We equip survey firms with mapping systems: camera, ground station and software.
We now want an electric survey drone to go with them, a fixed-wing aircraft that takes off and lands vertically, 600 a year.

1. It carries up to 1 kg. The usual load is our mapping camera, looking straight down: 350 g, 110 x 64 x 42 mm, with a lens 44 mm across and 20 mm long, on 5 V and 4 W.
2. It flies for 1.5 hours at about 18 m/s on one charge with that camera.
3. It uses the battery we stock: 22.2 V, 19 Ah, 2.1 kg, 190 x 80 x 62 mm, with a QS8-S plug. One person changes it in the field without tools.
4. Take-off mass with the full 1 kg is 8 kg at most. At sea level it can lift at least 1.5 times its take-off weight.
5. The wingspan is 2.5 m at most.
6. For transport it comes apart by hand, without tools, into pieces that each fit a car floor space of 1.3 x 0.5 m. Nobody should have to plug in a wire when putting it together, except the battery's.
7. The front of the body comes off by hand, so that customers can fit a front with their own sensor. That sensor needs 5 V at 2 A.
8. It stands turns and gusts of 3 g.
9. It lands on grass and gravel. A hard landing may put three times its full weight on one foot, and nothing may stay bent.
10. It travels by air and over mountain roads. Air pressure as low as at 3,000 m must not distort it. It flies in dry weather only.
11. It costs us no more than 2,000 euros to make, without battery and camera.

---

## Ninety minutes rules out hovering

The pack holds 22.2 V x 19 Ah = 422 Wh, of which I count on 80%, or 338 Wh. With the camera I expect 6.35 kg: 2.1 of battery, 0.35 of camera and 3.9 of aircraft. The full payload makes it 7.0 kg.

Four 381 mm propellers holding 6.35 kg need about 470 W in ideal flow (T^1.5 / √(2ρA) each), so about 930 W from the pack at 50% efficiency.

| Layout | For | Against |
|---|---|---|
| Multicopter | simplest | 338 Wh / 930 W = 22 minutes |
| Tail-sitter | no extra motors | stands a 2 m wing up in the wind on landing; the camera looks sideways on the ground |
| Tilting rotors | fewer motors | tilt joints carry full lift, and need play-free drives |
| Four fixed lift rotors and one pusher | no moving joint in the lift path | four stopped propellers drag in cruise |

I take the last. After two minutes of hover about 205 W remains for cruise, of which the electronics take about 15. At 53% drive efficiency that allows 5.6 N of drag at 18 m/s, a lift-to-drag ratio of about 11. This is the least certain figure in the design. The drag of all parts, stopped propellers included, has to be added up before release.

A pulling propeller would sit on the front that must come off, so the propeller goes behind the tail.

## A 2.18 m wing in four pieces

An area of 0.53 m² gives a stall near 13 m/s at 7.0 kg (lift coefficient 1.3), which leaves room below 18 m/s. The full 2.5 m of span would raise the root moment by about a fifth.

Each lift boom is 755 mm long over its motor seats. A one-piece half wing with its boom would be far wider than 0.5 m, so the wing splits at 132 and 427 mm from the centre. The inner piece keeps the boom, and with its propellers turned along the boom it is about 1,070 x 320 mm.

Two carbon tubes, 12 and 10 mm, cross the body. Tubes of 10 and 8 mm slide into them for the outer wings. At 8 kg and 3 g the lift is 235 N, or 0.108 N/mm of span:

- Root joint: 0.108 x 958² / 2 = 49.6 N m, about 380 MPa in the main tube.
- Outer joint: 0.108 x 663² / 2 = 23.7 N m, about 290 MPa.

Both need a load test on the tube we buy.

## Balancing 2.1 kg of battery against a tail motor

The lift rotors stand 89 and 777 mm behind the nose tip, so the balance point belongs at 433, a third of the chord back. The pusher weighs down the tail, so the pack's middle goes to 196. Its front end then lies in the removable nose, on a tongue of the battery tray. The pack swings 24° tail up and leaves through the main hatch with the nose on. The nose plate and the joint frames are set high enough for that.

A tail carried on the booms would need wires across more joints. Two fins on the body, 35° up, keep their servos in the body. The horizontal tail volume is about 0.35, which is modest, so pitch stability is a flight-test item.

## Torque at each axis

| Axis | Needed | Available |
|---|---|---|
| Lift rotor, hover at 7.0 kg | 17.2 N; 0.57 x 17.2 / 28 = 0.35 N m | 0.42 N m rated, 0.57 peak |
| Pusher, cruise | 5.6 N x 18 m/s / 0.68 = 148 W; at about 6,000 rpm 0.24 N m | 0.65 N m rated |
| Aileron, 18 m/s | 198 Pa x 0.40 m x (0.055 m)² x 0.3 = 0.07 N m | 0.12 N m rated, 0.35 peak |
| Ruddervator | less, as it is shorter and narrower | the same servo |

The 28 N peak thrust per rotor is an estimate to be tested. All five propeller motors drive directly, on their own ball bearings. They are open for cooling, which dry-weather use allows.

Both motor seats are pegged into the boom, and a pin in the front saddle sets the boom's roll. No motor has to be set upright by eye.

## Joints that connect their own wires

Each wing root has a connector that mates as the wing slides on. It carries 2 x 27 = 54 A on 60 A contacts. A hand lever then hooks a stud and draws the wing home.

The aileron servo sits in the end of the inner wing, and its arm enters a pocket in the aileron. The outer wing therefore has no wiring. The fins work the same way. Spring catches hold outer wings, fins and nose, and each catch lets go at one press. Two 9-pin connectors cross the nose joint, one of them with 5 V for a customer's sensor.

At worst the pack gives 4 x 27 + 50 + 3 = 161 A, and its plug stands 180 A for short peaks. There is no main fuse, since one could stop the rotors in flight. The battery plug is the only full isolation. A short is left to the pack's own protection; that it cuts one, yet passes 161 A, must be confirmed before release.

## Three feet, one hard landing

Three times 8 kg is 235 N; I size for 260 N. One aluminium bow makes the two front feet, and a shoe under the ventral fin is the third. At the start of the bow's bend, 260 x 115 mm = 30 N m on a 36 x 4 section gives 312 MPa, against a yield of 500. A hoop of the same sheet inside the hull takes this lever to both side walls, so the foam floor doesn't have to. Its nearer arm takes 380 N: 380 x 43.5 mm = 16.5 N m on 24 x 4 gives 258 MPa.

The shoe falls short: 235 N on the fin's 50 x 10 mm lower end is 0.47 MPa, and light EPO stays dented at that. A stiff post must carry this load up into the hull.

A pusher propeller of 381 mm, like the lift rotors', would clear the ground by only 6.5 mm. A landing more than 2.8° nose-up could then strike a blade that has stopped pointing down. Longer legs at this slope would spread the feet and lengthen the lever on the bow. So the pusher's propeller is 305 mm across and clears the ground by 44 mm. The autopilot must be set to allow 10° nose-up at most in the landing descent. The blade turns 134 mm behind the skid's heel, so 44 x cos 10° - 134 x sin 10° = 20 mm then remains for gravel. The pusher's controller brakes it, and it runs only in the air, so grass that reaches a blade just bends.

The smaller disc has an ideal efficiency of 92% in cruise, where 381 mm would have 94.5%. That is why I count on 53% drive efficiency and not 55%.

## Materials that suit 600 a year

Hand-laid carbon skins would cost hours per aircraft. The cost aim decides for moulded foam over bought carbon tubes, with flat parts cut from sheet without tools of their own.

| Pieces | Material and process | What it asks of the shape |
|---|---|---|
| Body, nose, wings, fins, control surfaces, hatches | EPO foam, moulded | halves or under-panels that draw from the tool; skins of 3.5 mm on wings, 3 on fins |
| Ribs, fin sockets, joint frames, drive caps, antenna cover | ASA, injection moulded | thin trays with draft, pulled square to the joint |
| Motor seats, tail bulkhead | PA6-GF30, injection moulded | ribbed clamp flanges; a spigot on the bulkhead |
| Terminal guards | PA6-GF30 V0, injection moulded | drafted fences |
| Spars, sleeves, booms | carbon tube, bought to length | round joints only |
| Landing bow, its bearer | aluminium 7075-T6, laser-cut and rolled | wide bend radii |
| Boom saddles and caps | aluminium 6061-T6, milled | one profile with cross holes |
| Motor plates, pusher mount | aluminium 6061-T6, laser-cut | flat |
| Frames, shelves, tail bridge | plywood, laser-cut | flat, with slots |
| Covers, nose plate, skid | ABS, laser-cut | flat |
| Battery tray, payload plate | polycarbonate, routed | flat, with rounded corners |
| Catches, root levers | spring steel 301, laser-cut | flat springs |

Closed pockets in wings and fins would bulge at 3,000 m, where the air outside is 31 kPa thinner. Grooves in the glued faces of the under-panels let every pocket breathe.

## Closing the body, and getting back in

The payload box, tray, bow bearer and harness go into the left body half, and the right half closes on dowels. The joint frame, ribs and tail bulkhead follow, then bow, pusher and avionics from the bottom up. Wings are built round their sleeves and saddles, then closed with under-panels.

Lift controllers unplug in a covered bay under each wing. The pusher's controller unscrews from below, and aileron servos draw out with their plugs. The tail servos also unscrew. Their leads and those of the pusher's controller run on into the avionics bay, so that has to be opened too.

## Check against the brief

| Need | Verdict |
|---|---|
| 1. Payload 1 kg, camera | room and supply met for the camera: a 142 x 104 mm plate, a 56 mm window and 0.8 of 5 A; flight at 1 kg to be tested |
| 2. 1.5 h at 18 m/s | to be tested; needs lift-to-drag of about 11, or more if drive efficiency falls below 53% |
| 3. Stock battery, changed by hand | met: latch, two straps, one plug |
| 4. 8 kg; 1.5 times weight | 7.0 kg estimated, to be weighed; 4 x 28 N is 1.63 times that, to be tested. Above 7.6 kg it would fall short and need stronger lift motors |
| 5. Span | met, 2,180 of 2,500 mm |
| 6. Packing | met, within 1,300 x 500 mm and with no wire to plug in; the longest piece is the body, 1,123 mm with the nose off and 305 across its feet and propeller, once its two 853 mm spar tubes are drawn out |
| 7. Removable front | met; the 5 V, 5 A supply carries 3.6 A in all. A customer's front needs its own pitot mast and airspeed sensor, and must leave room for the battery, whose tray reaches 86 mm into it |
| 8. 3 g | to be tested; tubes at about 380 MPa |
| 9. Hard landing | bow at 312 and bearer at 258 MPa, below the yield of 500; pusher blade clears the ground by 44 mm, and by 20 mm at 10° nose-up; missed at the skid, which needs a stiff post; the bow's foam seats to be tested |
| 10. Low pressure | pockets vented; to be tested. The 422 Wh pack is over the 160 Wh limit of passenger flights, so its way by air has to be settled with you |
| 11. 2,000 euros | not costed; served by moulded foam, stock tubes and sheet parts. Parts, labour and moulds have to be priced before release |

design.py (build123d, millimetres) builds the pieces and their assembly, and ends with product, the parts list, where each made piece names the folder of its shop programs. Part 1 of 5:

FILE: design.py
"""Fixed-wing VTOL survey drone: four lift rotors on two booms, a straight wing, a V-tail and a tail pusher.

x runs to the right wing, y forward, z up. A station is the distance aft of the nose tip (y = -station).
Foam pieces and ribs are drawn from the aircraft's datum; tail pieces from the fin's root, where the hinge line starts.
"""
import math
from bisect import bisect
from functools import cache
from itertools import accumulate

from build123d import *


# ---------------------------------------------------------------- fuselage
BODY_LENGTH = 1140
HULL = [  # station, half width, belly, crown, widest line, fullness above, fullness below
    (0, 0, 159, 159, 159, 2, 2), (9, 21, 140, 180, 159, 2, 2.1), (20, 34, 130, 192, 159, 2.1, 2.3),
    (50, 57, 116, 210, 160, 2.2, 2.7), (100, 75, 108, 226, 162, 2.4, 3.2), (180, 83, 106, 239, 165, 2.6, 3.7),
    (280, 85, 105, 248, 167, 2.8, 4), (380, 87, 105, 254, 168, 2.9, 4), (480, 87, 108, 254, 170, 2.9, 4),
    (600, 81, 119, 250, 178, 2.9, 3.6), (700, 66, 130, 244, 185, 2.9, 3.2), (800, 53, 140, 238, 189, 2.9, 3),
    (930, 36, 152, 229, 192, 3, 3), (1040, 29, 164, 223, 193, 3, 3), (BODY_LENGTH, 26, 171, 223, 197, 3.2, 3.2)]
NOSE_WALL, HATCH_WALL = 6, 4
BODY_ROOM = [(180, 9, 221), (300, 9, 221), (390, 5, 221), (640, 5, 221), (760, 5, 228), (850, 5, 230), (940, 6, 229), (1030, 9, 229), (BODY_LENGTH, 9, 229)]  # station, wall, ceiling
DOWEL_D, DOWEL_LENGTH, BODY_DOWELS, NOSE_DOWELS = 4, 12, ((196, 229), (655, 234), (1015, 130)), ((13, 149), (13, 170))  # they key the foam halves together
FLANK_SEAM, FLANK_SEAM_Z, FLANK_SEAM_WIDTH, FLANK_SEAM_DEPTH = (800, 915), 200, 2.4, 1
NOSE_END, NOSE_JOINT, BODY_START, BODY_END = 170, 178, 187, 1130
NOSE_VENT, BODY_VENT = (53, 160, 20), (624, 174, 12)  # station, height, size: a rounded triangle that points forward, and a round hole
BELLY_POCKET = (402, 520, 69, 5)  # under the payload: its two stations, half width and wall
FAIRING_AHEAD, FAIRING_BEHIND, FAIRING_THICKER, FAIRING_DROP, FAIRING_SINK = 62, 66, 34, 2, 2  # its outline on the hull, against the root section
TAIL_FAIRING = [(56, 937, 19, 7), (42, 936, 20, 8), (30, 929, 23, 10), (12, 912, 28, 14)]  # x, leading edge, thickness, at its end
TAIL_FAIRING_Z, TAIL_FAIRING_FALL = 213, 3
VENTRAL_FIN = [  # height, leading edge, trailing edge, thickness
    (4, 1003, 1053, 10), (30, 984, 1055, 13), (60, 965, 1055, 16), (90, 946, 1055, 18), (118, 928, 1056, 20),
    (138, 911, 1059, 22), (154, 886, 1066, 25), (172, 850, 1084, 29)]
SKID_T, SKID_TOP, SKID_TENON = 10, 7, (1020, 1040, 13)  # a shoe as wide as the fin; its tenon's two stations and top
SKID = [(1000, SKID_TOP), (1008, 0), (1055, 0), (1055, SKID_TOP), *((SKID_TENON[k], z) for k, z in ((1, SKID_TOP), (1, SKID_TENON[2]), (0, SKID_TENON[2]), (0, SKID_TOP)))]
ROD_ANTENNA_FOOT, ROD_ANTENNA_RAKE, ROD_ANTENNA_D, ROD_ANTENNA_LENGTH = (1032, 21), 42, 5, 195  # raked, so that it is fed at the keel, 50 below the pusher's leads
STIFFENER, STIFFENER_Z, STIFFENER_D = ((640, 65), (990, 20.5)), 190, 4  # station and x of each end

# ---------------------------------------------------------------- hatches
LEDGE_Z, LEDGE_WIDTH, HATCH_GAP = 222, 7, 0.5
HATCH_START, HATCH_SPLIT, HATCH_END = 209, 522, 634
MAIN_HATCH = [(HATCH_START, 57, 28), (322, 61, 80), (364, 72, 80), (HATCH_SPLIT, 72, 11)]  # station, half width, corner radius
REAR_HATCH = [(HATCH_SPLIT, 61, 0), (585, 58, 150), (HATCH_END, 52, 18)]
MAIN_HOLLOW, REAR_HOLLOW = [(247, 51, 10), (322, 54, 80), (364, 65, 80), (496, 65, 10)], [(553, 53, 10), (609, 48, 10)]
HATCH_SCREW_AT, HATCH_SCREW_X = 528.5, 55
BEARER_WIDTH, BEARER_T, HATCH_SPACER_D, HATCH_SPACER = 12, 6, 5, 12
HATCH_SCREW_Z = LEDGE_Z + BEARER_T + HATCH_SPACER
TONGUE_LENGTH, TONGUE_WIDTH, TONGUE_T, TONGUE_REACH = 30, 28, 3, 7
LATCH_LENGTH, LATCH_WIDTH, LATCH_Z, LATCH_TRAVEL, BOLT_D = 32, 13, 237, 7, 3
STRIKE_WIDTH, STRIKE_HEIGHT, STRIKE_T = 32, 15, 2
BUTTON_AT, BUTTON_Z, BUTTON_D = 542, 251, 10
DOME_AT, DOME_D, DOME_Z, DOME_HEIGHT, DOME_SCREW_X = 703, 70, 237, 13, 28
DOME_PLATE_T, DOME_SEAT = 6, 3.3

# ---------------------------------------------------------------- wing
SPAN, LEADING_EDGE, LEADING_EDGE_Z, INCIDENCE = 2180, 348, 208, 2.9
ROOT_CHORD, TIP_CHORD, TAPER_FROM, TIP_FROM = 257, 228, 360, 960
THICKNESS, CAMBER, TRAILING_EDGE_T = 0.122, 0.28, 3  # of the chord; of the thickness
WING_TIP = [  # x, set-back, share of the thickness, rise of the trailing edge
    (TIP_FROM, 0, 1, 0), (978, 1, 1, 0), (995, 3, 0.98, 0.2), (1025, 10, 0.92, 1), (1050, 23, 0.8, 2.7),
    (1070, 44, 0.62, 5), (1083, 70, 0.4, 7.5), (SPAN / 2, 100, 0.16, 9)]
FAIRING_END, ROOT_JOINT, OUTER_JOINT, RIB_DEPTH = 115, 132, 427, 8
RIB_WALL, RIB_WEB, RIB_PROUD, DRAFT = 1.5, 1.8, 0.35, 1
OUTER_RIB_DEPTH = [(346, 6), (432, 14), (541, 14)]  # station, depth
MAIN_SPAR, REAR_SPAR = (386, 212, 12), (516, 206.5, 10)  # station, height, diameter; sleeves are 2 larger, outer spars 2 smaller
SPARS = (MAIN_SPAR, REAR_SPAR)
OUTER_SPAR_SPAN = {MAIN_SPAR: (300, 900), REAR_SPAR: (320, 845)}
PANEL_FRONT, INNER_PANEL_BACK, OUTER_PANEL_BACK, PANEL_END, PANEL_SWEEP = 358, 554, 523, 1030, 14
WING_SKIN, FIN_SKIN = 3.5, 3
NOSE_BAY, MIDDLE_BAY, AFT_BAY = (363, 376), (396, 507), (526, 549)  # stations of the pockets ahead of the spars, between them and behind them
INNER_BAYS, OUTER_BAYS, TIP_BAY = [(150, 261), (367, 411)], [(452, 571), (575, 695), (699, 819), (823, 938)], (942, 1022)
POCKET_VENT, POCKET_VENT_DEPTH = 4, 3  # grooves in the under-panels let every pocket breathe as height and heat change
NOSE_BAY_VENT, MIDDLE_BAY_VENTS, AFT_BAY_VENT, INNER_CROSS_VENT, OUTER_CROSS_VENT = 370, (406, 497), 537, 333, 920  # stations of those along the span; x of those across it
PLUG_BAY_X, PLUG_BAY, BAY_RIM, BAY_FRAME_T, BAY_COVER_T, BAY_FRAME_Z, BAY_SCREWS = 300, 54, 6, 4, 1, 196.4, 64  # the lift plugs' bay under each wing
BAY_HOLES = PolarLocations(BAY_SCREWS / 2, 4, 45).locations
LIFT_PLUG, LIFT_PLUG_X, LIFT_PLUG_PITCH = (15.8, 16, 8.2), 292, 20  # XT60 with a signal pin: width, length of each half, height; where the halves meet
SERVO_PLUG, SERVO_PLUG_X, SERVO_PLUG_AT, SERVO_LANE = (10, 16, 4), 378, 542, 387
HINGE_AT, HINGE_Z, HINGE_GAP, AILERON_END, AILERON_DROOP = 539, 203.5, 1, 827, 7.5
AILERON_HINGES, HINGE_FOOT = (561, 681, 801), 5  # the hinges stand on their slots' floors, so far under the hinge line
AILERON_UP, AILERON_DOWN = 22, 28
PLUG_AT, PLUG_Z, PLUG_HOLES, POWER_PIN_X, POWER_PIN_HOLE = 452, 210, 33.3, 6.87, 3.9  # D-sub 7W2, shell size A
PLUG_REAR, SOCKET_REAR, PLUG_MATED, POWER_PIN_D = 4, 6, 8.7, 3.8  # depths of the rear shells; from the back of one flange to the back of the other
PLUG_SPACER_D, PLUG_SPACER = 4.5, 6  # each of two screws draws flange, nylon spacer and board onto a boss of the rib; the shell stands 2 off the board
TERMINAL_BOARD, BOARD_T, BOARD_WINDOWS = (68, 18), 1.6, ((0, 24, 12), (-26.5, 13.4, 15), (26.5, 13.4, 15))  # the rib's windows behind it: middle, length, height
TERMINAL_X = ROOT_JOINT + RIB_DEPTH - RIB_WEB - BOARD_T
PLUG_FLANGE_X = TERMINAL_X - PLUG_SPACER
SOCKET_FLANGE_X = PLUG_FLANGE_X - PLUG_MATED
LUGS, LUG_D, RIB_HOOKS, RIB_HOOK = ((413, 219), (497, 213)), 4.4, (401, 496), (5, 6, 1.2)
LEVER_AT, LEVER_Z, LEVER_T, LEVER_X, LEVER_REACH, LEVER_OPEN = 360, 209, 1.5, 130, 12, 90
STUD_HEAD, STUD_NECK, STUD_PLAY, PIVOT_D, PIVOT_LENGTH, PIVOT_SINK = 7, 3.5, 0.35, 4, 2.5, 0.3
STUD_SOCKET, STUD_SOCKET_PLAY, STUD_SOCKET_DEPTH, STUD_DRILLED = 2.5, 0.04, 2.2, 3.3  # an ISO 2936 hexagon key turns the stud
NUT_TRAP, NUT_TRAP_DEPTH, NUT_TRAP_WALL = 5.55, 6.5, 1.3  # the rib holds the stud's ISO 10511 M3 nut
HOOK_TIP, HOOK_RAMP, HOOK_ANGLE, STUD_CONE = -7.5, 4, 8, (0.7, 0.5)  # the hook's jaws are wedges and the stud's head is coned: they catch a wing that is 1.4 short of home
DETENT, DETENT_X, DETENT_D, DETENT_LENGTH, DETENT_BITE = (45, -6), 122, 3, 12, 1  # a pin aft of the lever's pivot and below it; how far it bends the lever's finger
FINGER_WIDTH, FINGER_NOSE, FINGER_ROOT, FINGER_BEND = 1.3, 1, 13, 3.2
SERVO_BOX, SERVO_BOX_END = [(522.6, 194.6), (569.5, 194.6), (569.5, 212.4), (522.6, 218.2)], 396
DIMPLES, DIMPLE_D, DIMPLE_DEPTH = (MAIN_SPAR[0], 463, REAR_SPAR[0]), 2.5, 0.8  # blind marks in the skin over the boom
WING_CATCH = (432, 217)  # station, height

# ---------------------------------------------------------------- tail
FIN_ANGLE, FIN_SWEEP, FIN_APEX_Z, FIN_ROOT_OUT, FIN_HINGE_AT = 35, 5, 183, 47, 1089
FIN_ROOT = (150, -46, 20)  # leading edge and trailing edge, ahead of the hinge line; thickness
FIN_TIP = [(344, 99, -41, 14.5), (352, 95, -41, 13), (357, 84, -41, 10.5), (360, 62, -41, 7.5), (362, 25, -41, 3.5)]  # out, and as the root
FIN_RIB_DEPTH = [(152, 5), (85, 16), (-2, 14)]  # ahead of the hinge line, depth
SOCKET_DEPTH = [(152, 4), (120, 11), (85, 14), (30, 12), (-15, 10), (-48, 7)]
FIN_SPAR_AT, FIN_SPAR_D, FIN_SPAR_SPAN, FIN_SLEEVE_D, FIN_SLEEVE = 50, 6, (-40, 292), 8, 41
BRIDGE_AT, BRIDGE_T, BRIDGE_SLOT_FROM, BRIDGE_WINDOW = 1034, 6, 9, (22, 10, 206)  # the window's width, height and middle
BRIDGE = [(14, 169.5), (24, 182), (25, 200), (22, 211), (12, 218.5)]  # x and height round its right side
FIN_PIN_AT, FIN_PIN_D, FIN_PIN_LENGTH, FIN_CATCH_AT = 112, 4, 20, 85
FIN_PANEL, FIN_PANEL_BACK, FIN_BAYS = ((0, 134), (326, 86)), 23, [(42, 130), (136, 224), (230, 320)]  # out, and its front ahead of the hinge line
FIN_VENTS = (35, 70)  # ahead of the hinge line: the fin's pockets breathe through its rib
RUDDERVATOR_END, RUDDERVATOR_HINGES, RUDDERVATOR_UP, RUDDERVATOR_DOWN = 291, (104, 186, 268), 28, 20
POINT_D, POINT_LENGTH = 3, 17  # shanks of the tail hinges

# ---------------------------------------------------------------- servos, caps and catches
SERVO_CASE, SERVO_T, SERVO_DEPTH, SERVO_EAR_Z, SERVO_HOLES = (-7, 22), 12.5, 28, -7, (-9.6, 24.6)  # about the output
ARM_LENGTH, ARM_WIDTH, ARM_HUB, ARM_T, SPLINE = 20, 5, 7, 3, 1.7  # the arm lies in the control surface's end cap
CAP_FROM, CAP_TO, CAP_WEB = 1, 5.4, 1.3
CAP_FLARE, CAP_PEGS, CAP_PEG_D, CAP_PEG = 1.5, (10, 28), 2.5, 6  # the pocket's mouth finds an arm that is 4 degrees off; pegs set the cap on the foam
CATCH_T, CATCH_BEAM, CATCH_ROOT, CATCH_TANG, CATCH_REACH, CATCH_BARB, CATCH_NUB = 1.5, 1.2, 22, 8, 14, 1.2, 13.5  # the nub stands 2 or more proud, and frees the barb in 0.8
CATCH_BOSS, CATCH_PLAY, TANG_WIDTH, TANG_TAIL, TANG_PIN_D, TANG_PIN = 6.6, 0.3, 3.4, 3, 1.5, 6  # the tang stands out of its boss, and a cross pin keeps it there
CATCH_DEPTH = CATCH_ROOT + CATCH_TANG

# ---------------------------------------------------------------- nose joint
FRAME_OPENING = (112, 116, 204)  # width, sill, lintel
CHEEK_Z, CHEEK_REACH, CHEEK_RAMP = (136, 207), 6, 8  # the nose frame is deeper along each flank
NOSE_PINS, NOSE_CATCH = ((66, 136), (63, 203)), (74.5, 166)  # x, height
NOSE_PIN_D, NOSE_PIN_REACH, NOSE_PIN_POINT, NOSE_PIN_MOUTH, FRAME_PEG_D, FRAME_PEG = 3.8, 20, 5, 7, 7.4, 9  # the pins are home in their holes before the catches meet
NOSE_PLUG_X, NOSE_PLUG_Z, NOSE_PLUG_HOLES, NOSE_PLUG_RISE = 22, 213, 25, 2.4  # D-sub DE-9
D_SUB_REAR, NOSE_PLUG_WINDOW = (3, 10.7), (20.5, 11.4)  # IEC 60807: a rear shell's length over its D, its height, and size E's cut-out
NOSE_PLATE_Z, NOSE_PLATE_T = 196, 2  # high enough for the pack to tilt beneath it
NOSE_PLATE = [(44, 25, 5), (70, 48, 60), (104, 63, 60), (140, 69, 20), (NOSE_END, 52, 0)]
MAST_AT, MAST_FOOT_D, MAST_STEM_AT, MAST_STEM_D, PITOT_Z = 182, 32, 175, 6, 264

# ---------------------------------------------------------------- inside the fuselage
FLOOR_Z, TRAY_WIDTH, TRAY_TONGUE, TRAY_T = 118, 96, 60, 2
BATTERY_AT, BATTERY = 196, (80, 190, 62)  # the bay runs on into the nose; the pack balances the aircraft between its rotors, and its middle lies over the hull's floor
BATTERY_STOP, STOP_GAPS = (40, 8, 4), (0.3, 5)  # the pack is pushed against the front one, and lifts over the rear one
BATTERY_PIVOT_Z, BATTERY_TILT = 380, 24  # it swings back and tail up, about a line over its front end, and so out through the main hatch
STOPS_AT = [BATTERY_AT + way * ((BATTERY[1] + BATTERY_STOP[1]) / 2 + gap) for way, gap in zip((-1, 1), STOP_GAPS)]
TRAY_START, TRAY_END = STOPS_AT[0] - BATTERY_STOP[1] / 2 - 1, STOPS_AT[1] + BATTERY_STOP[1] / 2 + 1
STRAP_AT, STRAP_WIDTH, STRAP_T, STRAP_SLOT = (227, 267), 20, 1.2, 4  # both under the main hatch, through the glued part of the tray
PLUG_X, BATTERY_PLUG_AT, BATTERY_PLUG, BATTERY_POLES = 33, 368, (29, 24, 14.5), 14  # QS8: width, length of each half, height
BAY_WIDTH, BAY_START, BAY_END, FRAME_T, FRAME_Z = 144, 370, 530, 3, (128, 214)
PAYLOAD_AT, PAYLOAD_LENGTH, PAYLOAD_Z, PAYLOAD_T, PAYLOAD_TABS, TAB_WIDTH, LENS_HOLE = 451, 104, 135, 2, (-37, 0, 37), 12, 56
CAMERA, LENS, CAMERA_STRAP_X = (110, 64, 42), (44, 20), 40
WIRE_GROOVE_X, WIRE_GROOVE_Z, WIRE_COVER, WIRE_COVER_T, WIRE_COVER_HOLES = 80.5, (181, 199), (116, 20), 1, 106
SHELF_AT, SHELF_SIZE, SHELF_T, SHELF_Z, POST_PITCH, POST_HOLE, SPACER, STANDOFF = 582, 80, 2, 142, 68, 3.2, 6, 25
POWER_BOARD_Z = SHELF_Z + SHELF_T + SPACER
MIDDLE_SHELF_Z = POWER_BOARD_Z + BOARD_T + STANDOFF
TOP_SHELF_Z = MIDDLE_SHELF_Z + SHELF_T + STANDOFF
PUSHER_ESC, PUSHER_ESC_AT, PUSHER_ESC_Z, BELLY_RISE = (34, 70, 14), 682, 127.5, 6.3
ESC_EAR, ESC_EAR_T, ESC_SCREWS, ESC_FRAME, ESC_FRAME_Z, ESC_FRAME_T = 10, 2, 82, (48, 100), 6, 4  # its ears are screwed up to a frame that lies on the belly
PHASE_PLUG, PHASE_PLUG_AT = (16, 13, 8), 1116  # width, length of each half, height; where the halves meet in the tail

# ---------------------------------------------------------------- landing bow
BOW_AT, BOW_TOP, BOW_T, BOW_FLAT, BOW_RADIUS, BOW_ANGLE = 267, 112, 4, 34, 68, 53
BOW_ROOT_WIDTH, BOW_WIDTH, BOW_FOOT_WIDTH = 36, 23, 15  # under the belly, at the end of the bend, at the foot
BOW_LEG = (BOW_TOP - BOW_T - BOW_RADIUS * (1 - math.cos(math.radians(BOW_ANGLE)))) / math.sin(math.radians(BOW_ANGLE))
BOW_SCREWS, HOOP_WIDTH, HOOP_FLAT, HOOP_RADIUS, HOOP_ARM = (-24, 0, 24), 24, 43.5, 32, 24  # the bearer is a hoop of the bow's sheet that runs up both walls
HOOP_CENTRE_Z, HOOP_FOAM_FROM = BOW_TOP + BOW_T + HOOP_RADIUS, 58  # further in, the foam under it would be a feather edge

# ---------------------------------------------------------------- booms and propulsion
BOOM_X, BOOM_Z, BOOM_D, BOOM_LENGTH = 346, 189, 20, 755
FRONT_ROTOR, REAR_ROTOR = 89, 777
SEAT_WIDTH, SEAT_HEIGHT, SEAT_BACK, SEAT_WALL, SEAT_DECK, COLLAR_END, CLAMP_GAP = 42, 12, 42, 1.7, 2.5, 66, 0.3
SEAT_FRONT = (BOOM_LENGTH - (REAR_ROTOR - FRONT_ROTOR)) / 2
COLLAR_SCREWS, SEAT_POST = [(13.8, -49), (13.8, -60)], (10, 28)  # each on both sides
SEAT_EAR_D, TUB_EAR, TOP_EAR, MOTOR_PLATE_T, MOTOR_HOLES = 5, 3.5, 7.5, 1.5, 25
COLLAR_WALL, COLLAR_RIBS, COLLAR_RIB, COLLAR_RIB_RISE = 2.3, (-43.5, -54.5, -65), 1.5, 0.9
SEAT_PEG_AT, SEAT_PEG_D, SEAT_PEG = 54.5, 4, 1.6  # a peg in each half enters the boom, and keeps the motor upright
LIFT_ESC, LIFT_ESC_AT, PHASE_PORT = (26, 56, 9), -5, 26
LIFT_SINK, SEAT_VENT, SEAT_VENTS = (19, 45), (16, 2.5), (31.4, 20)  # the controller's fins stand in the rotor's wash, with two vents to each side
SEAT_INLET, SEAT_INLET_AT, SEAT_INLET_PITCH = (7, 2.5), 26, 4  # three slots in the deck, at the free end
BOOM_PORT, EDGING = (32, 13), 0.8
BOOM_PIN_D, BOOM_PIN, BOOM_PIN_OUT = 3, 6, 2  # in the front saddle: it sets the boom's roll and its place
SADDLE_FOOT, SADDLE_FOOT_T, SADDLE_BODY, SADDLE_WALL, CLAMP_SCREW_X, CAP_WIDTH, CAP_EAR = 38, 7, 22, 1.5, 15.5, 12, 6.3
SADDLE_CHAMFER, SADDLE_GLUE, SADDLE_FEED_D, CLAMP_FILLET = 3.5, 0.25, 2.5, 3.2  # glue is injected into the bore through a hole in the roof
LIFT_MOTOR = dict(outside=56, stator=50, stack=6, base=34, height=24, shaft=4, bearing=(9, 4), teeth=18, magnets=24)
PUSH_MOTOR = dict(outside=42, stator=35, stack=20, base=41, height=39, shaft=5, bearing=(11, 5), teeth=12, magnets=14)
PROP_D, PUSH_PROP_D, LIFT_PITCH, PUSH_PITCH, LIFT_HUB_T, PUSH_HUB_T, HUB_PLATE_T, HUB_HOLES = 381, 305, 140, 254, 4, 10, 2, 12  # the pusher's is smaller, to clear the ground
LIFT_BLADE = [  # radius, leading edge, trailing edge as seen along the shaft, thickness, share of the twist
    (5, 6, 6, 3.2, 0), (13, 6.2, 6.2, 3.2, 0), (22, 6.5, 6.5, 3.2, 0.08), (30, 7, 10, 3.2, 0.3), (38, 8.5, 21, 3.2, 0.65), (46, 10, 28, 3, 0.9),
    (56, 10, 27, 2.8, 1), (72, 9.5, 21.5, 2.5, 1), (92, 8.5, 16, 2.2, 1), (115, 7.5, 12, 1.9, 1), (140, 6, 9, 1.6, 1),
    (165, 4.5, 6, 1.3, 1), (183, 3, 3.8, 1, 1), (PROP_D / 2, 1.5, 1.5, 0.8, 1)]
PUSH_BLADE = [
    (7, 6, 6, 7, 0.2), (18, 6, 6, 6.5, 0.5), (30, 8, 8, 5.5, 0.8), (42, 10, 10, 4.6, 1), (60, 11.5, 12, 3.8, 1), (82, 11.5, 12, 3, 1),
    (106, 9.5, 10, 2.3, 1), (129, 6.5, 7.5, 1.7, 1), (145, 3.2, 5, 1.1, 1), (PUSH_PROP_D / 2, 0.5, 2.5, 0.7, 1)]
ROTORS = {  # side, station, blade angle, hand (1: anticlockwise from above)
    "front right": (1, FRONT_ROTOR, 43.5, -1), "rear right": (1, REAR_ROTOR, 143.5, 1),
    "front left": (-1, FRONT_ROTOR, 136, 1), "rear left": (-1, REAR_ROTOR, 32.5, -1)}
PUSHER_Z, PUSHER_ADAPTER, MOUNT_T, MOUNT_HOLES, BULKHEAD_SIZE = HULL[-1][4], 5, 2, 49, 52
SPIGOT, SPIGOT_LENGTH, SPIGOT_CORNER, BULKHEAD_WALL, PHASE_DROP = 38, 24, 10, 1.8, 14.5  # the bulkhead's spigot in the tail; the motor's leads under its axis
BULKHEAD_T = BODY_LENGTH - MOUNT_T - BODY_END

# ---------------------------------------------------------------- wire holes and sockets of the two boards, in each board's own axes
POWER_PADS = {"battery +": (9, 31), "battery -": (22, 31), "right +": (32, 10), "right -": (32, -3), "left +": (-32, 10), "left -": (-32, -3),
              "pusher +": (-6.5, -34), "pusher -": (6.5, -34), "regulator": (-22, 31), "payload": (22, -33), "autopilot": (-21, -24)}
LUG_WAYS = {"battery": 90, "right": 0, "left": 180, "pusher": -90}  # the way that each pair of ring lugs points
TERMINAL_D, TERMINAL_HEIGHT, TERMINAL_SPIGOT, RING_T, LUG_REACH = 9, 4, 5.5, 1, 15  # screw terminals M4
GUARD_BACK, GUARD_REACH, GUARD_WIDTH, GUARD_T, GUARD_HEIGHT = 6.3, 16.5, 26.4, 1.5, 11  # a fence between and beside each pair of lugs
TERMINAL_PITCH = POWER_PADS["battery -"][0] - POWER_PADS["battery +"][0]
BATTERY_WIRE, MAIN_WIRE = 6.5, 4  # 8 and 12 AWG
TERMINAL_PADS = {"+": (23, 3.5), "-": (-23, 3.5), "throttle": (-29.5, 3), "servo": (29.5, 0)}  # in pairs, above and below the middle, but the servo's on it, all beyond the plug's flange
LIFT_WIRE_HOLE = 2.4

# ---------------------------------------------------------------- fastener holes
PILOT_22, CLEAR_22, CLEAR_M3 = 1.7, 2.4, 3.4
INSERT_D, INSERT_LENGTH = 4, 5  # heat-set insert M3
T_NUTS = {2: (3, 3, 8, 0.6, 1), 3: (4, 4, 10, 0.8, 1.2)}  # by thread: barrel and its length, flange and its thickness, prongs; these are drawn round, in drilled pilot holes
GLUE = 0.1
SIDES = (1, -1)
UP, DOWN, FORWARD, AFT = (0, 0, 1), (0, 0, -1), (0, 1, 0), (0, -1, 0)
CUT, KEEP = Mode.SUBTRACT, Mode.INTERSECT


# ================================================================ planes and plain solids
def tan(degrees):
    return math.tan(math.radians(degrees))


def side_view(x):
    """Sketch plane in (station, z); it extrudes toward -x."""
    return Plane((x, 0, 0), (0, -1, 0), (-1, 0, 0))


def plan_view(z):
    """Sketch plane in (station, x); it extrudes upward."""
    return Plane((0, 0, z), (0, -1, 0), (0, 0, 1))


def front_view(station):
    """Sketch plane in (x, z); it extrudes aft."""
    return Plane.XZ.offset(station)


def span_view(x):
    """Sketch plane in (y, z); it extrudes toward +x."""
    return Plane.YZ.offset(x)


def box(x0, x1, y0, y1, z0, z1):
    return Solid.make_box(abs(x1 - x0), abs(y1 - y0), abs(z1 - z0), Plane((min(x0, x1), min(y0, y1), min(z0, z1))))


def block(x0, x1, front, back, z0, z1):
    """A box between two stations."""
    return box(x0, x1, -front, -back, z0, z1)


def rod(a, b, d):
    way = Vector(b) - Vector(a)
    return Solid.make_cylinder(d / 2, way.length, Plane(a, z_dir=way))


def peg(root, tip, d):
    """A drafted boss or core pin, d across at its tip."""
    way = Vector(tip) - Vector(root)
    return Solid.make_cone(d / 2 + way.length * tan(DRAFT), d / 2, way.length, Plane(root, z_dir=way))


def pilot(mouth, end, d):
    """A core pin for a tapping screw, with a little draft: d across at its middle."""
    way = Vector(end) - Vector(mouth)
    taper = way.length / 2 * tan(0.6)
    return Solid.make_cone(d / 2 + taper, d / 2 - taper, way.length, Plane(mouth, z_dir=way))


def wedge(root, tip, across, width, height):
    """A drafted block or core blade, width (along across) by height at its tip."""
    way = Vector(tip) - Vector(root)
    grow = 2 * way.length * tan(DRAFT)
    return Solid.make_loft([Wire.make_rect(width + g, height + g, Plane(at, across, way)) for at, g in ((root, grow), (tip, 0))], True)


def prism(plane, corners, depth):
    return Solid.extrude(Face(Wire.make_polygon([plane.from_local_coords(c) for c in corners])), plane.z_dir * depth)


def frame_at(origin, z_dir, x_dir=None):
    return Location(Plane(origin, x_dir=x_dir, z_dir=z_dir))


def mirrored(right, plane=Plane.YZ):
    with BuildPart() as part:
        add(right)
        mirror(about=plane, mode=Mode.REPLACE)
    return part.part


def outline(rows, inset=0):
    """A sketch that is symmetric about its x axis, from rows of (along, half width, corner radius)."""
    ends = {0: inset, len(rows) - 1: -inset}
    corners = [(along + ends.get(k, 0), half - inset, radius) for k, (along, half, radius) in enumerate(rows)]
    corners += [(along, -half, radius) for along, half, radius in reversed(corners)]
    with BuildSketch() as sketch:
        Polygon(*[c[:2] for c in reversed(corners)], align=None)
        for along, across, radius in corners:
            if radius:
                fillet(sketch.vertices().sort_by_distance((along, across, 0))[0], radius - inset)
    return sketch.sketch


# ================================================================ lofted skins
def hull_row(station):
    """The hull's sizes at a station, on curves that pass through its rows and never overshoot them."""
    knots, at = [math.sqrt(row[0]) for row in HULL], math.sqrt(station)
    k = min(bisect(knots, at), len(knots) - 1) - 1
    step = knots[k + 1] - knots[k]
    t, sizes = (at - knots[k]) / step, []
    for column in list(zip(*HULL))[1:]:
        rates = [(b - a) / (v - u) for a, b, u, v in zip(column, column[1:], knots, knots[1:])]
        slopes = [rates[0], *(2 * p * q / (p + q) if p * q > 0 else 0 for p, q in zip(rates, rates[1:])), rates[-1]]
        sizes.append((1 + 2 * t) * (1 - t) ** 2 * column[k] + t * t * (3 - 2 * t) * column[k + 1]
                     + step * t * (1 - t) * ((1 - t) * slopes[k] - t * slopes[k + 1]))
    return sizes


def hull_section(station, inset=0, limits=(0, 999), at=None):
    """The hull's outline at a station, between a floor and a ceiling, drawn there or at another station."""
    half, belly, crown, mid, above, below = hull_row(station)
    points = []
    for way, high, power in ((-1, min(crown - inset, limits[1]) - mid, above), (1, max(belly + inset, limits[0]) - mid, below)):
        turns = [k * math.pi / 200 for k in range(201)]
        fine = [Vector(way * (half - inset) * math.copysign(abs(math.cos(t)) ** (2 / power), math.cos(t)), -(at or station),
                       mid + high * abs(math.sin(t)) ** (2 / power)) for t in turns]
        run = [0, *accumulate((b - a).length for a, b in zip(fine, fine[1:]))]
        for s in (run[-1] * k / 14 for k in range(14)):
            i = bisect(run, s) - 1
            points.append(fine[i] + (fine[i + 1] - fine[i]) * ((s - run[i]) / (run[i + 1] - run[i])))
    return Wire([Edge.make_spline(points, periodic=True, parameters=list(range(len(points) + 1)))])


@cache
def hull(front, back, inset=0):
    count = max(round((back - front) / 45), 3)
    return Solid.make_loft([hull_section(front + (back - front) * k / count, inset) for k in range(count + 1)])


def body_room():
    def section(station):
        k = bisect([row[0] for row in BODY_ROOM], station)
        (s0, *before), (s1, *after) = BODY_ROOM[k - 1:k + 1]
        wall, ceiling = (a + (b - a) * (station - s0) / (s1 - s0) for a, b in zip(before, after))
        return hull_section(station, wall, (FLOOR_Z + 0.8, ceiling))

    (front, front_x), (back, back_x) = STIFFENER
    stringer = prism(plan_view(STIFFENER_Z - 5), [(front - 5, front_x - 1), (front - 5, 100), (back + 5, 100), (back + 5, back_x - 2)], 10)
    return Solid.make_loft([section(BODY_START - 2 + (BODY_END - BODY_START + 4) * k / 21) for k in range(22)]).cut(stringer)


@cache
def nose_skin():
    return Solid.make_loft([hull_section(NOSE_END * (k / 14) ** 2) for k in (0.5, *range(1, 15))])


@cache
def nose_room():
    return Solid.make_loft([hull_section(s, NOSE_WALL * math.hypot(1, 6 / math.sqrt(s))) for s in (22, 32, 48, 70, 100, 135, NOSE_END + 1)])


def aerofoil(chord, thick, camber=0, inset=0, tail=TRAILING_EDGE_T, upto=None):
    """Points (aft, up) of a four-digit section with a blunt tail, from the tail over the top, round the nose and back."""
    def half(f):
        return 5 * thick * (0.2969 * math.sqrt(f) - 0.126 * f - 0.3516 * f ** 2 + 0.2843 * f ** 3 - 0.1036 * f ** 4) + tail / 2 * f

    def skin(u):
        f = u * u
        mean = camber * (1 - ((f - 0.4) / (0.4 if f < 0.4 else 0.6)) ** 2)
        return complex(f * chord, mean + math.copysign(half(f), u))

    end = ((upto or chord) - max(inset, 0)) / chord
    while inset > 0 and half(end) < inset + 0.7:
        end -= 0.002
    points = []
    for k in range(12, -13, -1):
        u = math.sqrt(end) * k / 12
        along = skin(u + 1e-4) - skin(u - 1e-4)
        point = skin(u) - 1j * inset * along / abs(along)
        points.append((point.real - min(inset, 0) * u ** 4, point.imag))
    return points


def closed(points):
    return Wire([Edge.make_spline([Vector(p) for p in points], parameters=list(range(len(points)))), Edge.make_line(points[-1], points[0])])


def chord_z(station):
    return LEADING_EDGE_Z - (station - LEADING_EDGE) * tan(INCIDENCE)


def chord_at(x):
    return ROOT_CHORD - (ROOT_CHORD - TIP_CHORD) * max(x - TAPER_FROM, 0) / (SPAN / 2 - TAPER_FROM)


def wing_section(x, inset=0, like=None, upto=None, set_back=0, share=1, rise=0):
    """The wing's section at x, or that of another place drawn at x; upto ends it at a station."""
    chord = chord_at(like or x)
    thick, nose = chord * THICKNESS * share, LEADING_EDGE + set_back
    points = aerofoil(chord - set_back, thick, thick * CAMBER, inset, upto=upto and upto - nose)
    return closed([(x, -nose - aft, chord_z(nose + aft) + up + rise * aft / (chord - set_back)) for aft, up in points])


def wing_top(station):
    """The height of the root section's upper side."""
    return max(point.Z for point in wing_section(0).intersect(Plane.XZ.offset(station)).vertices())


@cache
def wing_skin(x0, x1, inset=0):
    places = [x0, TAPER_FROM, x1] if x0 < TAPER_FROM < x1 else [x0, x1]
    return Solid.make_loft([wing_section(x, inset) for x in places], True)


def wing_tip(inset=0, rows=WING_TIP):
    return Solid.make_loft([wing_section(x, inset, set_back=back, share=share, rise=rise) for x, back, share, rise in rows])


def fin_section(out, front, back, thick, inset=0, upto=None, skew=0):
    points = aerofoil(front - back, thick, inset=inset, upto=None if upto is None else front - upto)
    return closed([(out - (front - aft) * skew, front - aft, up) for aft, up in points])


@cache
def fin_skin(inset=0):
    return Solid.make_loft([fin_section(0, *FIN_ROOT, inset), fin_section(*FIN_TIP[0], inset, skew=tan(FIN_SWEEP))], True)


def fin_place(side):
    """Where a fin's own axes lie: x out along the hinge line, y forward."""
    return Pos(0, -FIN_HINGE_AT, FIN_APEX_Z) * Rot(0, side * (90 - FIN_ANGLE) - 90, 0) * Pos(FIN_ROOT_OUT, 0, 0) * Rot(0, 0, -FIN_SWEEP)


def beyond_curve(points, reach):
    """All that lies within reach along x of an upright, curved face through points (x, y)."""
    curve = [Vector(x, y, -300) for x, y in points]
    face = Edge.make_three_point_arc(*curve) if len(curve) == 3 else Edge.make_spline(curve)
    corners = [curve[-1], curve[-1] + Vector(reach, 0, 0), curve[0] + Vector(reach, 0, 0), curve[0]]
    return Solid.extrude(Face(Wire([face, *(Edge.make_line(a, b) for a, b in zip(corners, corners[1:]))])), (0, 0, 600))


def outer_rib_space(inset=0):
    return beyond_curve([(OUTER_JOINT + depth - inset, -station) for station, depth in OUTER_RIB_DEPTH], -60)


def fin_rib_space(inset=0):
    return beyond_curve([(depth - inset, ahead) for ahead, depth in FIN_RIB_DEPTH], -60)


def socket_space(inset=0):
    return beyond_curve([(inset - depth, ahead) for ahead, depth in [(190, -6), *SOCKET_DEPTH, (-70, 5)]], 90)


def hull_x(station, z):
    half, belly, crown, mid, above, below = hull_row(station)
    high, power = (crown - mid, above) if z > mid else (mid - belly, below)
    return half * (1 - (abs(z - mid) / high) ** power) ** (1 / power)


@cache
def wing_fairing():
    """The fillet from the root rib to the hull: each point of the root section runs out on a parabola."""
    def side_outline(ahead=0, behind=0, thicker=0, drop=0):
        nose, thick = LEADING_EDGE - ahead, ROOT_CHORD * THICKNESS
        points = aerofoil(ROOT_CHORD + ahead + behind, thick + thicker, thick * CAMBER, tail=TRAILING_EDGE_T + thicker / 2)
        return [(nose + aft, chord_z(nose + aft) + up - drop) for aft, up in points]

    root, foot = side_outline(), side_outline(FAIRING_AHEAD, FAIRING_BEHIND, FAIRING_THICKER, FAIRING_DROP)
    runs = [(Vector(FAIRING_END, -s, z), Vector(hull_x(s, z), -s, z), Vector(hull_x(s1, z1) - FAIRING_SINK, -s1, z1)) for (s, z), (s1, z1) in zip(root, foot)]
    sections = [closed([start * (1 - t) ** 2 + corner * 2 * t * (1 - t) + end * t * t for start, corner, end in runs]) for t in (k / 7 for k in range(8))]
    blend = Shell.make_loft(sections)
    buried = closed([(30, -s, z) for s, z in foot])
    return Solid(Shell([Face(sections[0]), *blend.faces(), *Shell.make_loft([sections[-1], buried], True).faces(), Face(buried)])).fix()


def tail_fairing():
    """The pad that carries a fin socket."""
    sections = [closed([(x, -nose - aft, TAIL_FAIRING_Z - aft * tan(TAIL_FAIRING_FALL) + up) for aft, up in aerofoil(BODY_LENGTH - nose, thick, -3, tail=tail)])
                for x, nose, thick, tail in TAIL_FAIRING]
    return Solid.make_loft(sections).cut(fin_place(1) * socket_space())


def ventral_fin():
    return Solid.make_loft([closed([(up, -nose - aft, z) for aft, up in aerofoil(tail - nose, thick, tail=6)]) for z, nose, tail, thick in VENTRAL_FIN])


# ================================================================ foam: fuselage, nose and hatches
def hatch_space(rows, inset, z):
    with BuildPart() as space:
        with BuildSketch(plan_view(z)):
            add(outline(rows, inset))
        extrude(amount=120)
    return space.part


def pusher_esc_place():
    return Pos(0, -PUSHER_ESC_AT, PUSHER_ESC_Z) * Rot(-BELLY_RISE, 0, 0)


def lower_shelf_rows():
    return [(-SHELF_SIZE / 2, 78.5, 3), (SHELF_SIZE / 2, 68.5, 3)]


def tail_pocket(y0, y1, depth, half):
    """Room behind a fin socket, open toward the centre plane so that the core draws out of it."""
    seat = 3 - max(d for ahead, d in SOCKET_DEPTH if y0 - 35 < ahead < y1 + 20)
    low, out, high = [(fin_place(1) * Pos(x, (y0 + y1) / 2, z)).position for x, z in ((-depth, -half), (seat, -half), (seat, half))]
    stations = [-(fin_place(1) * Pos(x, y, 0)).position.Y for x, y in ((-depth, y1), (seat, y0))]
    corners = [(-1, low.Z), (low.X, low.Z), (out.X, out.Z), (high.X, high.Z), (-1, high.Z)]
    return prism(front_view(stations[0]), corners, stations[1] - stations[0])


def bridge_corners(grow=0):
    right = [(x + grow, z + math.copysign(grow, z - 200)) for x, z in BRIDGE]
    return right + [(-x, z) for x, z in reversed(right)]


def rod_antenna_place():
    station, z = ROD_ANTENNA_FOOT
    return Pos(0, -station, z) * Rot(-ROD_ANTENNA_RAKE, 0, 0)


def hoop_groove():
    """The room for the bow's bearer, open toward the centre plane."""
    r, top = HOOP_RADIUS + BOW_T + GLUE, HOOP_CENTRE_Z + HOOP_ARM + GLUE
    start = (HOOP_FOAM_FROM, HOOP_CENTRE_Z - math.sqrt(r ** 2 - (HOOP_FOAM_FROM - HOOP_FLAT) ** 2))
    with BuildPart() as groove:
        with BuildSketch(front_view(BOW_AT)):
            with BuildLine():
                Polyline((HOOP_FLAT + r, HOOP_CENTRE_Z), (HOOP_FLAT + r, top), (-1, top), (-1, BOW_TOP - 1), (HOOP_FOAM_FROM, BOW_TOP - 1), start)
                RadiusArc(start, (HOOP_FLAT + r, HOOP_CENTRE_Z), -r)
            make_face()
        extrude(amount=HOOP_WIDTH / 2 + GLUE, both=True)
    return groove.part


def belly_pocket():
    front, back, half, wall = BELLY_POCKET
    return hull(front - 10, back + 10, wall).intersect(block(-1, half, front, back, 100, FRAME_Z[0] + 4))[0]


def dowel_holes(places):
    return [rod((-1, -station, z), (DOWEL_LENGTH / 2 + 0.5, -station, z), DOWEL_D + GLUE) for station, z in places]


def spigot_seat():
    with BuildPart() as seat:
        with BuildSketch(front_view(BODY_END - SPIGOT_LENGTH - 0.5)):
            with Locations((0, PUSHER_Z)):
                RectangleRounded(SPIGOT + 2 * GLUE, SPIGOT + 2 * GLUE, SPIGOT_CORNER)
        extrude(amount=SPIGOT_LENGTH + 2)
    return seat.part


def flank_seam():
    front, back = FLANK_SEAM
    floor = [(s, hull_x(s, FLANK_SEAM_Z) - FLANK_SEAM_DEPTH) for s in (front, (front + back) / 2, back)]
    with BuildPart() as seam:
        with BuildSketch(plan_view(FLANK_SEAM_Z)):
            with BuildLine():
                ThreePointArc(*floor)
                Polyline(floor[-1], (back, 80), (front, 80), floor[0])
            make_face()
        extrude(amount=FLANK_SEAM_WIDTH / 2, both=True)
    return seam.part


@cache
def fuselage_outside():
    """The right half as the cavity forms it."""
    catch_z = NOSE_CATCH[1]
    with BuildPart() as part:
        add(hull(BODY_START - 4, BODY_END + 8))
        add(wing_fairing())
        add(tail_fairing())
        add(ventral_fin())
        add(block(0, 200, BODY_START, BODY_END, SKID_TOP, 300), mode=KEEP)
        add(flank_seam(), mode=CUT)
        add(block(82, 95, BODY_START - 1, BODY_START + 9.3, catch_z - 12.3, catch_z + 12.3), mode=CUT)  # seat for the body frame's ear
    return part.part

@cache
def fuselage_inside():
    """All that the core forms in the right half."""
    groove_low, groove_high = WIRE_GROOVE_Z
    (front, front_x), (back, back_x) = STIFFENER
    catch_x, catch_z = NOSE_CATCH
    bay, r = BAY_WIDTH / 2 + FRAME_T + GLUE, STIFFENER_D / 2 + GLUE
    esc_w, esc_l, esc_h = PUSHER_ESC
    vent_at, vent_z, vent_d = BODY_VENT
    strike = HATCH_START - HATCH_GAP - STRIKE_T
    return [
        body_room(), spigot_seat(), *dowel_holes(BODY_DOWELS),
        # hatch recesses, the opening inside their ledge, the strike's seat and the rear tongue's notch
        hatch_space(MAIN_HATCH, -HATCH_GAP, LEDGE_Z), hatch_space(REAR_HATCH, -HATCH_GAP, LEDGE_Z),
        hatch_space([*MAIN_HATCH[:3], (HATCH_SPLIT - 12, 72, 12), (HATCH_SPLIT, REAR_HATCH[0][1], 0), *REAR_HATCH[1:]], LEDGE_WIDTH, 190),
        block(-1, STRIKE_WIDTH / 2 + GLUE, strike, HATCH_START, LATCH_Z - 10, 260), block(-1, 3.5, strike - 5, strike + 1, LATCH_Z - 2.5, LATCH_Z + 2),
        block(-1, TONGUE_WIDTH / 2 + 0.5, HATCH_END - 12, HATCH_END + TONGUE_REACH + 2, 205, LEDGE_Z + 0.2),
        # air outlet, and the well for the satellite receiver
        rod((40, -vent_at, vent_z), (100, -vent_at, vent_z), vent_d),
        rod((0, -DOME_AT, DOME_Z - DOME_PLATE_T), (0, -DOME_AT, 270), DOME_D + 0.6), rod((0, -DOME_AT, 210), (0, -DOME_AT, DOME_Z), 52),
        block(-1, DOME_SCREW_X + 3, DOME_AT - 3, DOME_AT + 3, DOME_Z - DOME_PLATE_T - 3, DOME_Z),
        # behind the body frame: its pegs, catch, plugs and battery way
        *(block(-1, x + FRAME_PEG_D / 2 + 0.3, BODY_START - 1, NOSE_JOINT + NOSE_PIN_REACH + 1, z - FRAME_PEG_D / 2 - 0.3, z + FRAME_PEG_D / 2 + 0.3) for x, z in NOSE_PINS),
        block(-1, catch_x + 4.5, BODY_START - 1, BODY_START + 12, catch_z - 4, catch_z + 4),
        block(-1, 39, BODY_START - 1, BODY_START + 10, 190, NOSE_PLUG_Z + 7),
        # floor for the tray, the front strap's groove, the bow and its bearer, over which the rear strap runs
        block(-1, TRAY_WIDTH / 2 + 1, BODY_START - 1, BATTERY_PLUG_AT + BATTERY_PLUG[1] + 4, FLOOR_Z, 150),
        block(-1, BATTERY[0] / 2 + 3, STRAP_AT[0] - STRAP_WIDTH / 2 - 1, STRAP_AT[0] + STRAP_WIDTH / 2 + 1, FLOOR_Z - 3.5, 130),
        hoop_groove(), block(-1, 90, BOW_AT - BOW_ROOT_WIDTH / 2 - 0.3, BOW_AT + BOW_ROOT_WIDTH / 2 + 0.3, 80, BOW_TOP),
        # payload bay, lens window and spar sleeves
        prism(side_view(bay), side_frame_corners(GLUE), bay + 1), belly_pocket(), rod((0, -PAYLOAD_AT, 80), (0, -PAYLOAD_AT, 130), LENS_HOLE),
        *(rod((-1, -s, z), (FAIRING_END + 5, -s, z), d + 2 + GLUE) for s, z, d in SPARS),
        # wire groove behind the side frame, and the way out to the wing socket
        prism(plan_view(groove_low), [(BAY_START + 22, -1), (BAY_START + 22, WIRE_GROOVE_X), (BAY_END + 14, WIRE_GROOVE_X), (BAY_END + 50, 64), (BAY_END + 50, -1)], groove_high - groove_low),
        block(-1, WIRE_GROOVE_X - GLUE, PLUG_AT - 14, PLUG_AT + 54, groove_high - 2, PLUG_Z + 5),
        block(60, FAIRING_END + 5, PLUG_AT - 21, PLUG_AT + 21, PLUG_Z - 10, PLUG_Z + 6),
        # groove for the lowest shelf; window for the pusher's controller, and the ledge for its frame
        prism(plan_view(SHELF_Z), [(SHELF_AT + s * 1.005, x) for (s, half, _), xs in zip(lower_shelf_rows(), ((0, 1), (1, 0))) for x in [(-1, half + GLUE)[k] for k in xs]], SHELF_T + GLUE),
        pusher_esc_place() * box(-1, esc_w / 2 + 0.5, -esc_l / 2 - ESC_EAR - 0.5, esc_l / 2 + ESC_EAR + 0.5, -20, esc_h),
        pusher_esc_place() * box(-1, ESC_FRAME[0] / 2 + GLUE, -ESC_FRAME[1] / 2 - GLUE, ESC_FRAME[1] / 2 + GLUE, ESC_FRAME_Z, esc_h + 5),
        # tail stiffener, rod antenna, skid, tail bridge and the rooms behind the fin socket
        prism(plan_view(STIFFENER_Z - r), [(front - 1, -1), (front - 1, front_x + r), (back + 1, back_x + r - 0.15), (back + 1, -1)], 2 * r),
        rod_antenna_place() * rod((0, 0, 0), (0, 0, ROD_ANTENNA_LENGTH), ROD_ANTENNA_D + GLUE),
        block(-1, SKID_T, SKID_TENON[0] - GLUE, SKID_TENON[1] + GLUE, 0, SKID_TENON[2] + GLUE), prism(front_view(BRIDGE_AT - GLUE), bridge_corners(GLUE), BRIDGE_T + 2 * GLUE),
        tail_pocket(SERVO_HOLES[0] - 3.5, SERVO_HOLES[1] + 3.5, SERVO_DEPTH + 2, SERVO_T / 2 + 0.5),
        tail_pocket(FIN_SPAR_AT - 5, FIN_SPAR_AT + 5, FIN_SLEEVE + 2, FIN_SLEEVE_D / 2 + 0.4), tail_pocket(FIN_CATCH_AT - 2, FIN_CATCH_AT + 2, 21, 3.5)]


@cache
def make_fuselage_right():
    with BuildPart() as part:
        add(fuselage_outside())
        for room in fuselage_inside():
            add(room, mode=CUT)
    return part.part


def make_fuselage_left():
    return mirrored(make_fuselage_right())


def cheek_space(grow=0):
    """All that lies outside the inner faces of the nose frame's cheeks, within their outline as seen from the side."""
    (low, high), tip = CHEEK_Z, NOSE_END - CHEEK_REACH - grow
    corners = [(NOSE_END + 1, low - grow), (tip, low + CHEEK_RAMP - grow), (tip, high - CHEEK_RAMP + grow), (NOSE_END + 1, high + grow)]
    inner = Solid.make_loft([hull_section(NOSE_END, RIB_WEB + grow + draft, at=at) for at, draft in ((NOSE_END + 2, 0.2), (tip - 1, 0))], True)
    return prism(side_view(100), corners, 200).cut(inner)


@cache
def nose_outside():
    """The right half as the cavity forms it."""
    with BuildPart() as part:
        add(nose_skin())
        add(block(0, 100, -1, NOSE_END + 1, 0, 300), mode=KEEP)
        add(cheek_space(GLUE), mode=CUT)
    return part.part


def nose_inside():
    catch_x, catch_z = NOSE_CATCH
    station, z, size = NOSE_VENT
    with BuildPart() as vent:
        with BuildSketch(side_view(80)) as sketch:
            with Locations((station, z)):
                RegularPolygon(size / 2, 3, rotation=180)
            fillet(sketch.vertices(), 2.5)
        extrude(amount=60)
    with BuildPart() as groove:
        with BuildSketch(plan_view(NOSE_PLATE_Z)):
            add(outline(NOSE_PLATE, -GLUE))
        extrude(amount=NOSE_PLATE_T + GLUE)
    return [nose_room(), groove.part, vent.part,
            block(-1, BATTERY[0] / 2 + 1, BATTERY_AT - BATTERY[1] / 2 - 4, NOSE_END + 1, FLOOR_Z + TRAY_T - 0.5, 160), *dowel_holes(NOSE_DOWELS),
            block(-1, TRAY_TONGUE / 2 + 1, TRAY_START - 2, NOSE_END + 1, FLOOR_Z - 0.5, 150),
            block(-1, catch_x + TANG_WIDTH / 2 + 0.3, NOSE_JOINT - CATCH_DEPTH - TANG_TAIL - 0.5, NOSE_END, catch_z - 3.5, catch_z + 3.5),
            prism(plan_view(catch_z - 4), [(NOSE_JOINT - CATCH_DEPTH - 0.5, -1), (NOSE_JOINT - CATCH_DEPTH - 0.5, catch_x + 3.4), (NOSE_END + 1, catch_x + 4), (NOSE_END + 1, -1)], 8),
            block(-1, 90, NOSE_END - CHEEK_REACH - GLUE, NOSE_END + 1, catch_z - 4, catch_z + 4)]  # the frame's cheek closes the room for the catch's boss


@cache
def make_nose_right():
    with BuildPart() as part:
        add(nose_outside())
        for room in nose_inside():
            add(room, mode=CUT)
    return part.part


def make_nose_left():
    return mirrored(make_nose_right())


def hatch_hollow(rows, grow=0):
    return hull(rows[0][0] - 10, rows[-1][0] + 10, HATCH_WALL - grow).intersect(hatch_space(rows, -grow, LEDGE_Z - 1))[0]


def make_main_hatch():
    with BuildPart() as part:
        add([hull(BODY_START - 4, BODY_END + 8), wing_fairing(), wing_fairing().mirror(Plane.YZ)])
        add(hatch_space(MAIN_HATCH, 0, LEDGE_Z), mode=KEEP)
        add(hatch_hollow(MAIN_HOLLOW), mode=CUT)
        add(block(-LATCH_WIDTH / 2 - GLUE, LATCH_WIDTH / 2 + GLUE, HATCH_START - 1, HATCH_START + LATCH_LENGTH + GLUE, LATCH_Z - 4, 270), mode=CUT)
    return part.part


def make_avionics_hatch():
    with BuildPart() as part:
        add(hull(BODY_START - 4, BODY_END + 8))
        add(hatch_space(REAR_HATCH, 0, LEDGE_Z), mode=KEEP)
        add(block(-80, 80, HATCH_SPLIT - 1, HATCH_SPLIT + HATCH_GAP, 200, 270), mode=CUT)
        add(hatch_hollow(REAR_HOLLOW), mode=CUT)
        add(block(-80, 80, HATCH_SPLIT - 1, HATCH_SCREW_AT + BEARER_WIDTH / 2 + 0.5, 200, LEDGE_Z + BEARER_T), mode=CUT)
        with Locations(*[(side * HATCH_SCREW_X, -HATCH_SCREW_AT, HATCH_SCREW_Z + 10) for side in SIDES]):
            CounterBoreHole((HATCH_SPACER_D + GLUE) / 2, 3, 10)
        with Locations((0, -BUTTON_AT, BUTTON_Z + 10)):
            CounterBoreHole(BUTTON_D / 2 + GLUE, BUTTON_D / 2 + 1.8, 10)
    return part.part


# ================================================================ foam: wings and tail
def spar_plane_z(station):
    (s0, z0, _), (s1, z1, _) = SPARS
    return z0 + (z1 - z0) * (station - s0) / (s1 - s0)


def panel_space(x0, x1, back, inset=0):
    """The recess for an under-panel, which meets its wing in the plane of the spars; under the tip its front sweeps back."""
    def section(x, front):
        corners = [(front - 1, 180), (back - inset + 1, 180), (back - inset, spar_plane_z(back - inset)), (front, spar_plane_z(front))]
        return Wire.make_polygon([(x, -station, z) for station, z in corners])

    ends = [(x1 - inset, 0)] if x1 < TIP_BAY[0] else [(TIP_BAY[0], 0), (x1 - inset, PANEL_SWEEP)]
    return Solid.make_loft([section(x, PANEL_FRONT + inset + sweep) for x, sweep in [(x0, 0), *ends]], True)


def wing_bays(x0, x1, bays, stations, grow=0):
    room = wing_skin(x0, x1, WING_SKIN - grow)
    return [room.intersect(block(a - grow, b + grow, front - grow, back + grow, 180, 240))[0] for a, b in bays for front, back in stations]


def inner_pockets(grow=0):
    span, rebate = (ROOT_JOINT + RIB_DEPTH, OUTER_JOINT - RIB_DEPTH), PLUG_BAY / 2 + BAY_RIM + GLUE
    beside_plugs = [NOSE_BAY, (MIDDLE_BAY[0], PLUG_AT - rebate - 3), (PLUG_AT + rebate + 3, MIDDLE_BAY[1]), AFT_BAY]
    return [*wing_bays(*span, INNER_BAYS, [NOSE_BAY, MIDDLE_BAY], grow), *wing_bays(*span, INNER_BAYS[:1], [AFT_BAY], grow),
            *wing_bays(*span, [(PLUG_BAY_X - rebate, PLUG_BAY_X + PLUG_BAY / 2)], beside_plugs, grow)]


def outer_pockets(grow=0):
    (start, end), tip = TIP_BAY, wing_tip(WING_SKIN - grow, [(TIP_BAY[0] - 2, 0, 1, 0), *WING_TIP[:4]])
    return [*wing_bays(OUTER_JOINT, TIP_FROM, OUTER_BAYS, [(NOSE_BAY[0], NOSE_BAY[1] + 2), (MIDDLE_BAY[0] - 2, MIDDLE_BAY[1] + 2)], grow),
            tip.intersect(block(start - grow, end + grow, NOSE_BAY[1] + 2 - grow, OUTER_PANEL_BACK - 6 + grow, 180, 240))[0]]


def vent_groove(x0, x1, front, back):
    """A groove in the glued face of a wing's under-panel."""
    floor = [(station, spar_plane_z(station) - POCKET_VENT_DEPTH) for station in (front, back)]
    return prism(side_view(x1), [*floor, (back, 230), (front, 230)], x1 - x0)


def inner_vents():
    """The pockets breathe through the front saddle's room, the harness's way and the servo's room."""
    half, start = POCKET_VENT / 2, INNER_BAYS[0][1] - 1
    runs = [(NOSE_BAY_VENT, INNER_BAYS[1][0] + 1), (AFT_BAY_VENT, BOOM_X + 9), *((station, PLUG_BAY_X) for station in MIDDLE_BAY_VENTS)]
    return [*(vent_groove(start, end, station - half, station + half) for station, end in runs),
            vent_groove(INNER_CROSS_VENT - half, INNER_CROSS_VENT + half, NOSE_BAY_VENT, MAIN_SPAR[0])]


def outer_vents():
    """The pockets breathe through the catch's window; those in the nose join the others beyond the spar's end."""
    half = POCKET_VENT / 2
    runs = [(WING_CATCH[0], OUTER_JOINT + CATCH_REACH, TIP_BAY[0] + 1), (NOSE_BAY_VENT, OUTER_BAYS[0][1] - 1, OUTER_BAYS[-1][0] + 1)]
    return [*(vent_groove(start, end, station - half, station + half) for station, start, end in runs),
            vent_groove(OUTER_CROSS_VENT - half, OUTER_CROSS_VENT + half, NOSE_BAY[1], MIDDLE_BAY[0])]


def nut_trap(flats, depth, taper):
    """A hexagon on the stud's axis, outboard of the wing rib's web, with its corners up and down."""
    with BuildPart() as trap:
        with BuildSketch(span_view(ROOT_JOINT + RIB_DEPTH)):
            with Locations((-LEVER_AT - LEVER_REACH, LEVER_Z)):
                RegularPolygon(flats / 2, 6, major_radius=False, rotation=30)
        extrude(amount=depth, taper=taper)
    return trap.part
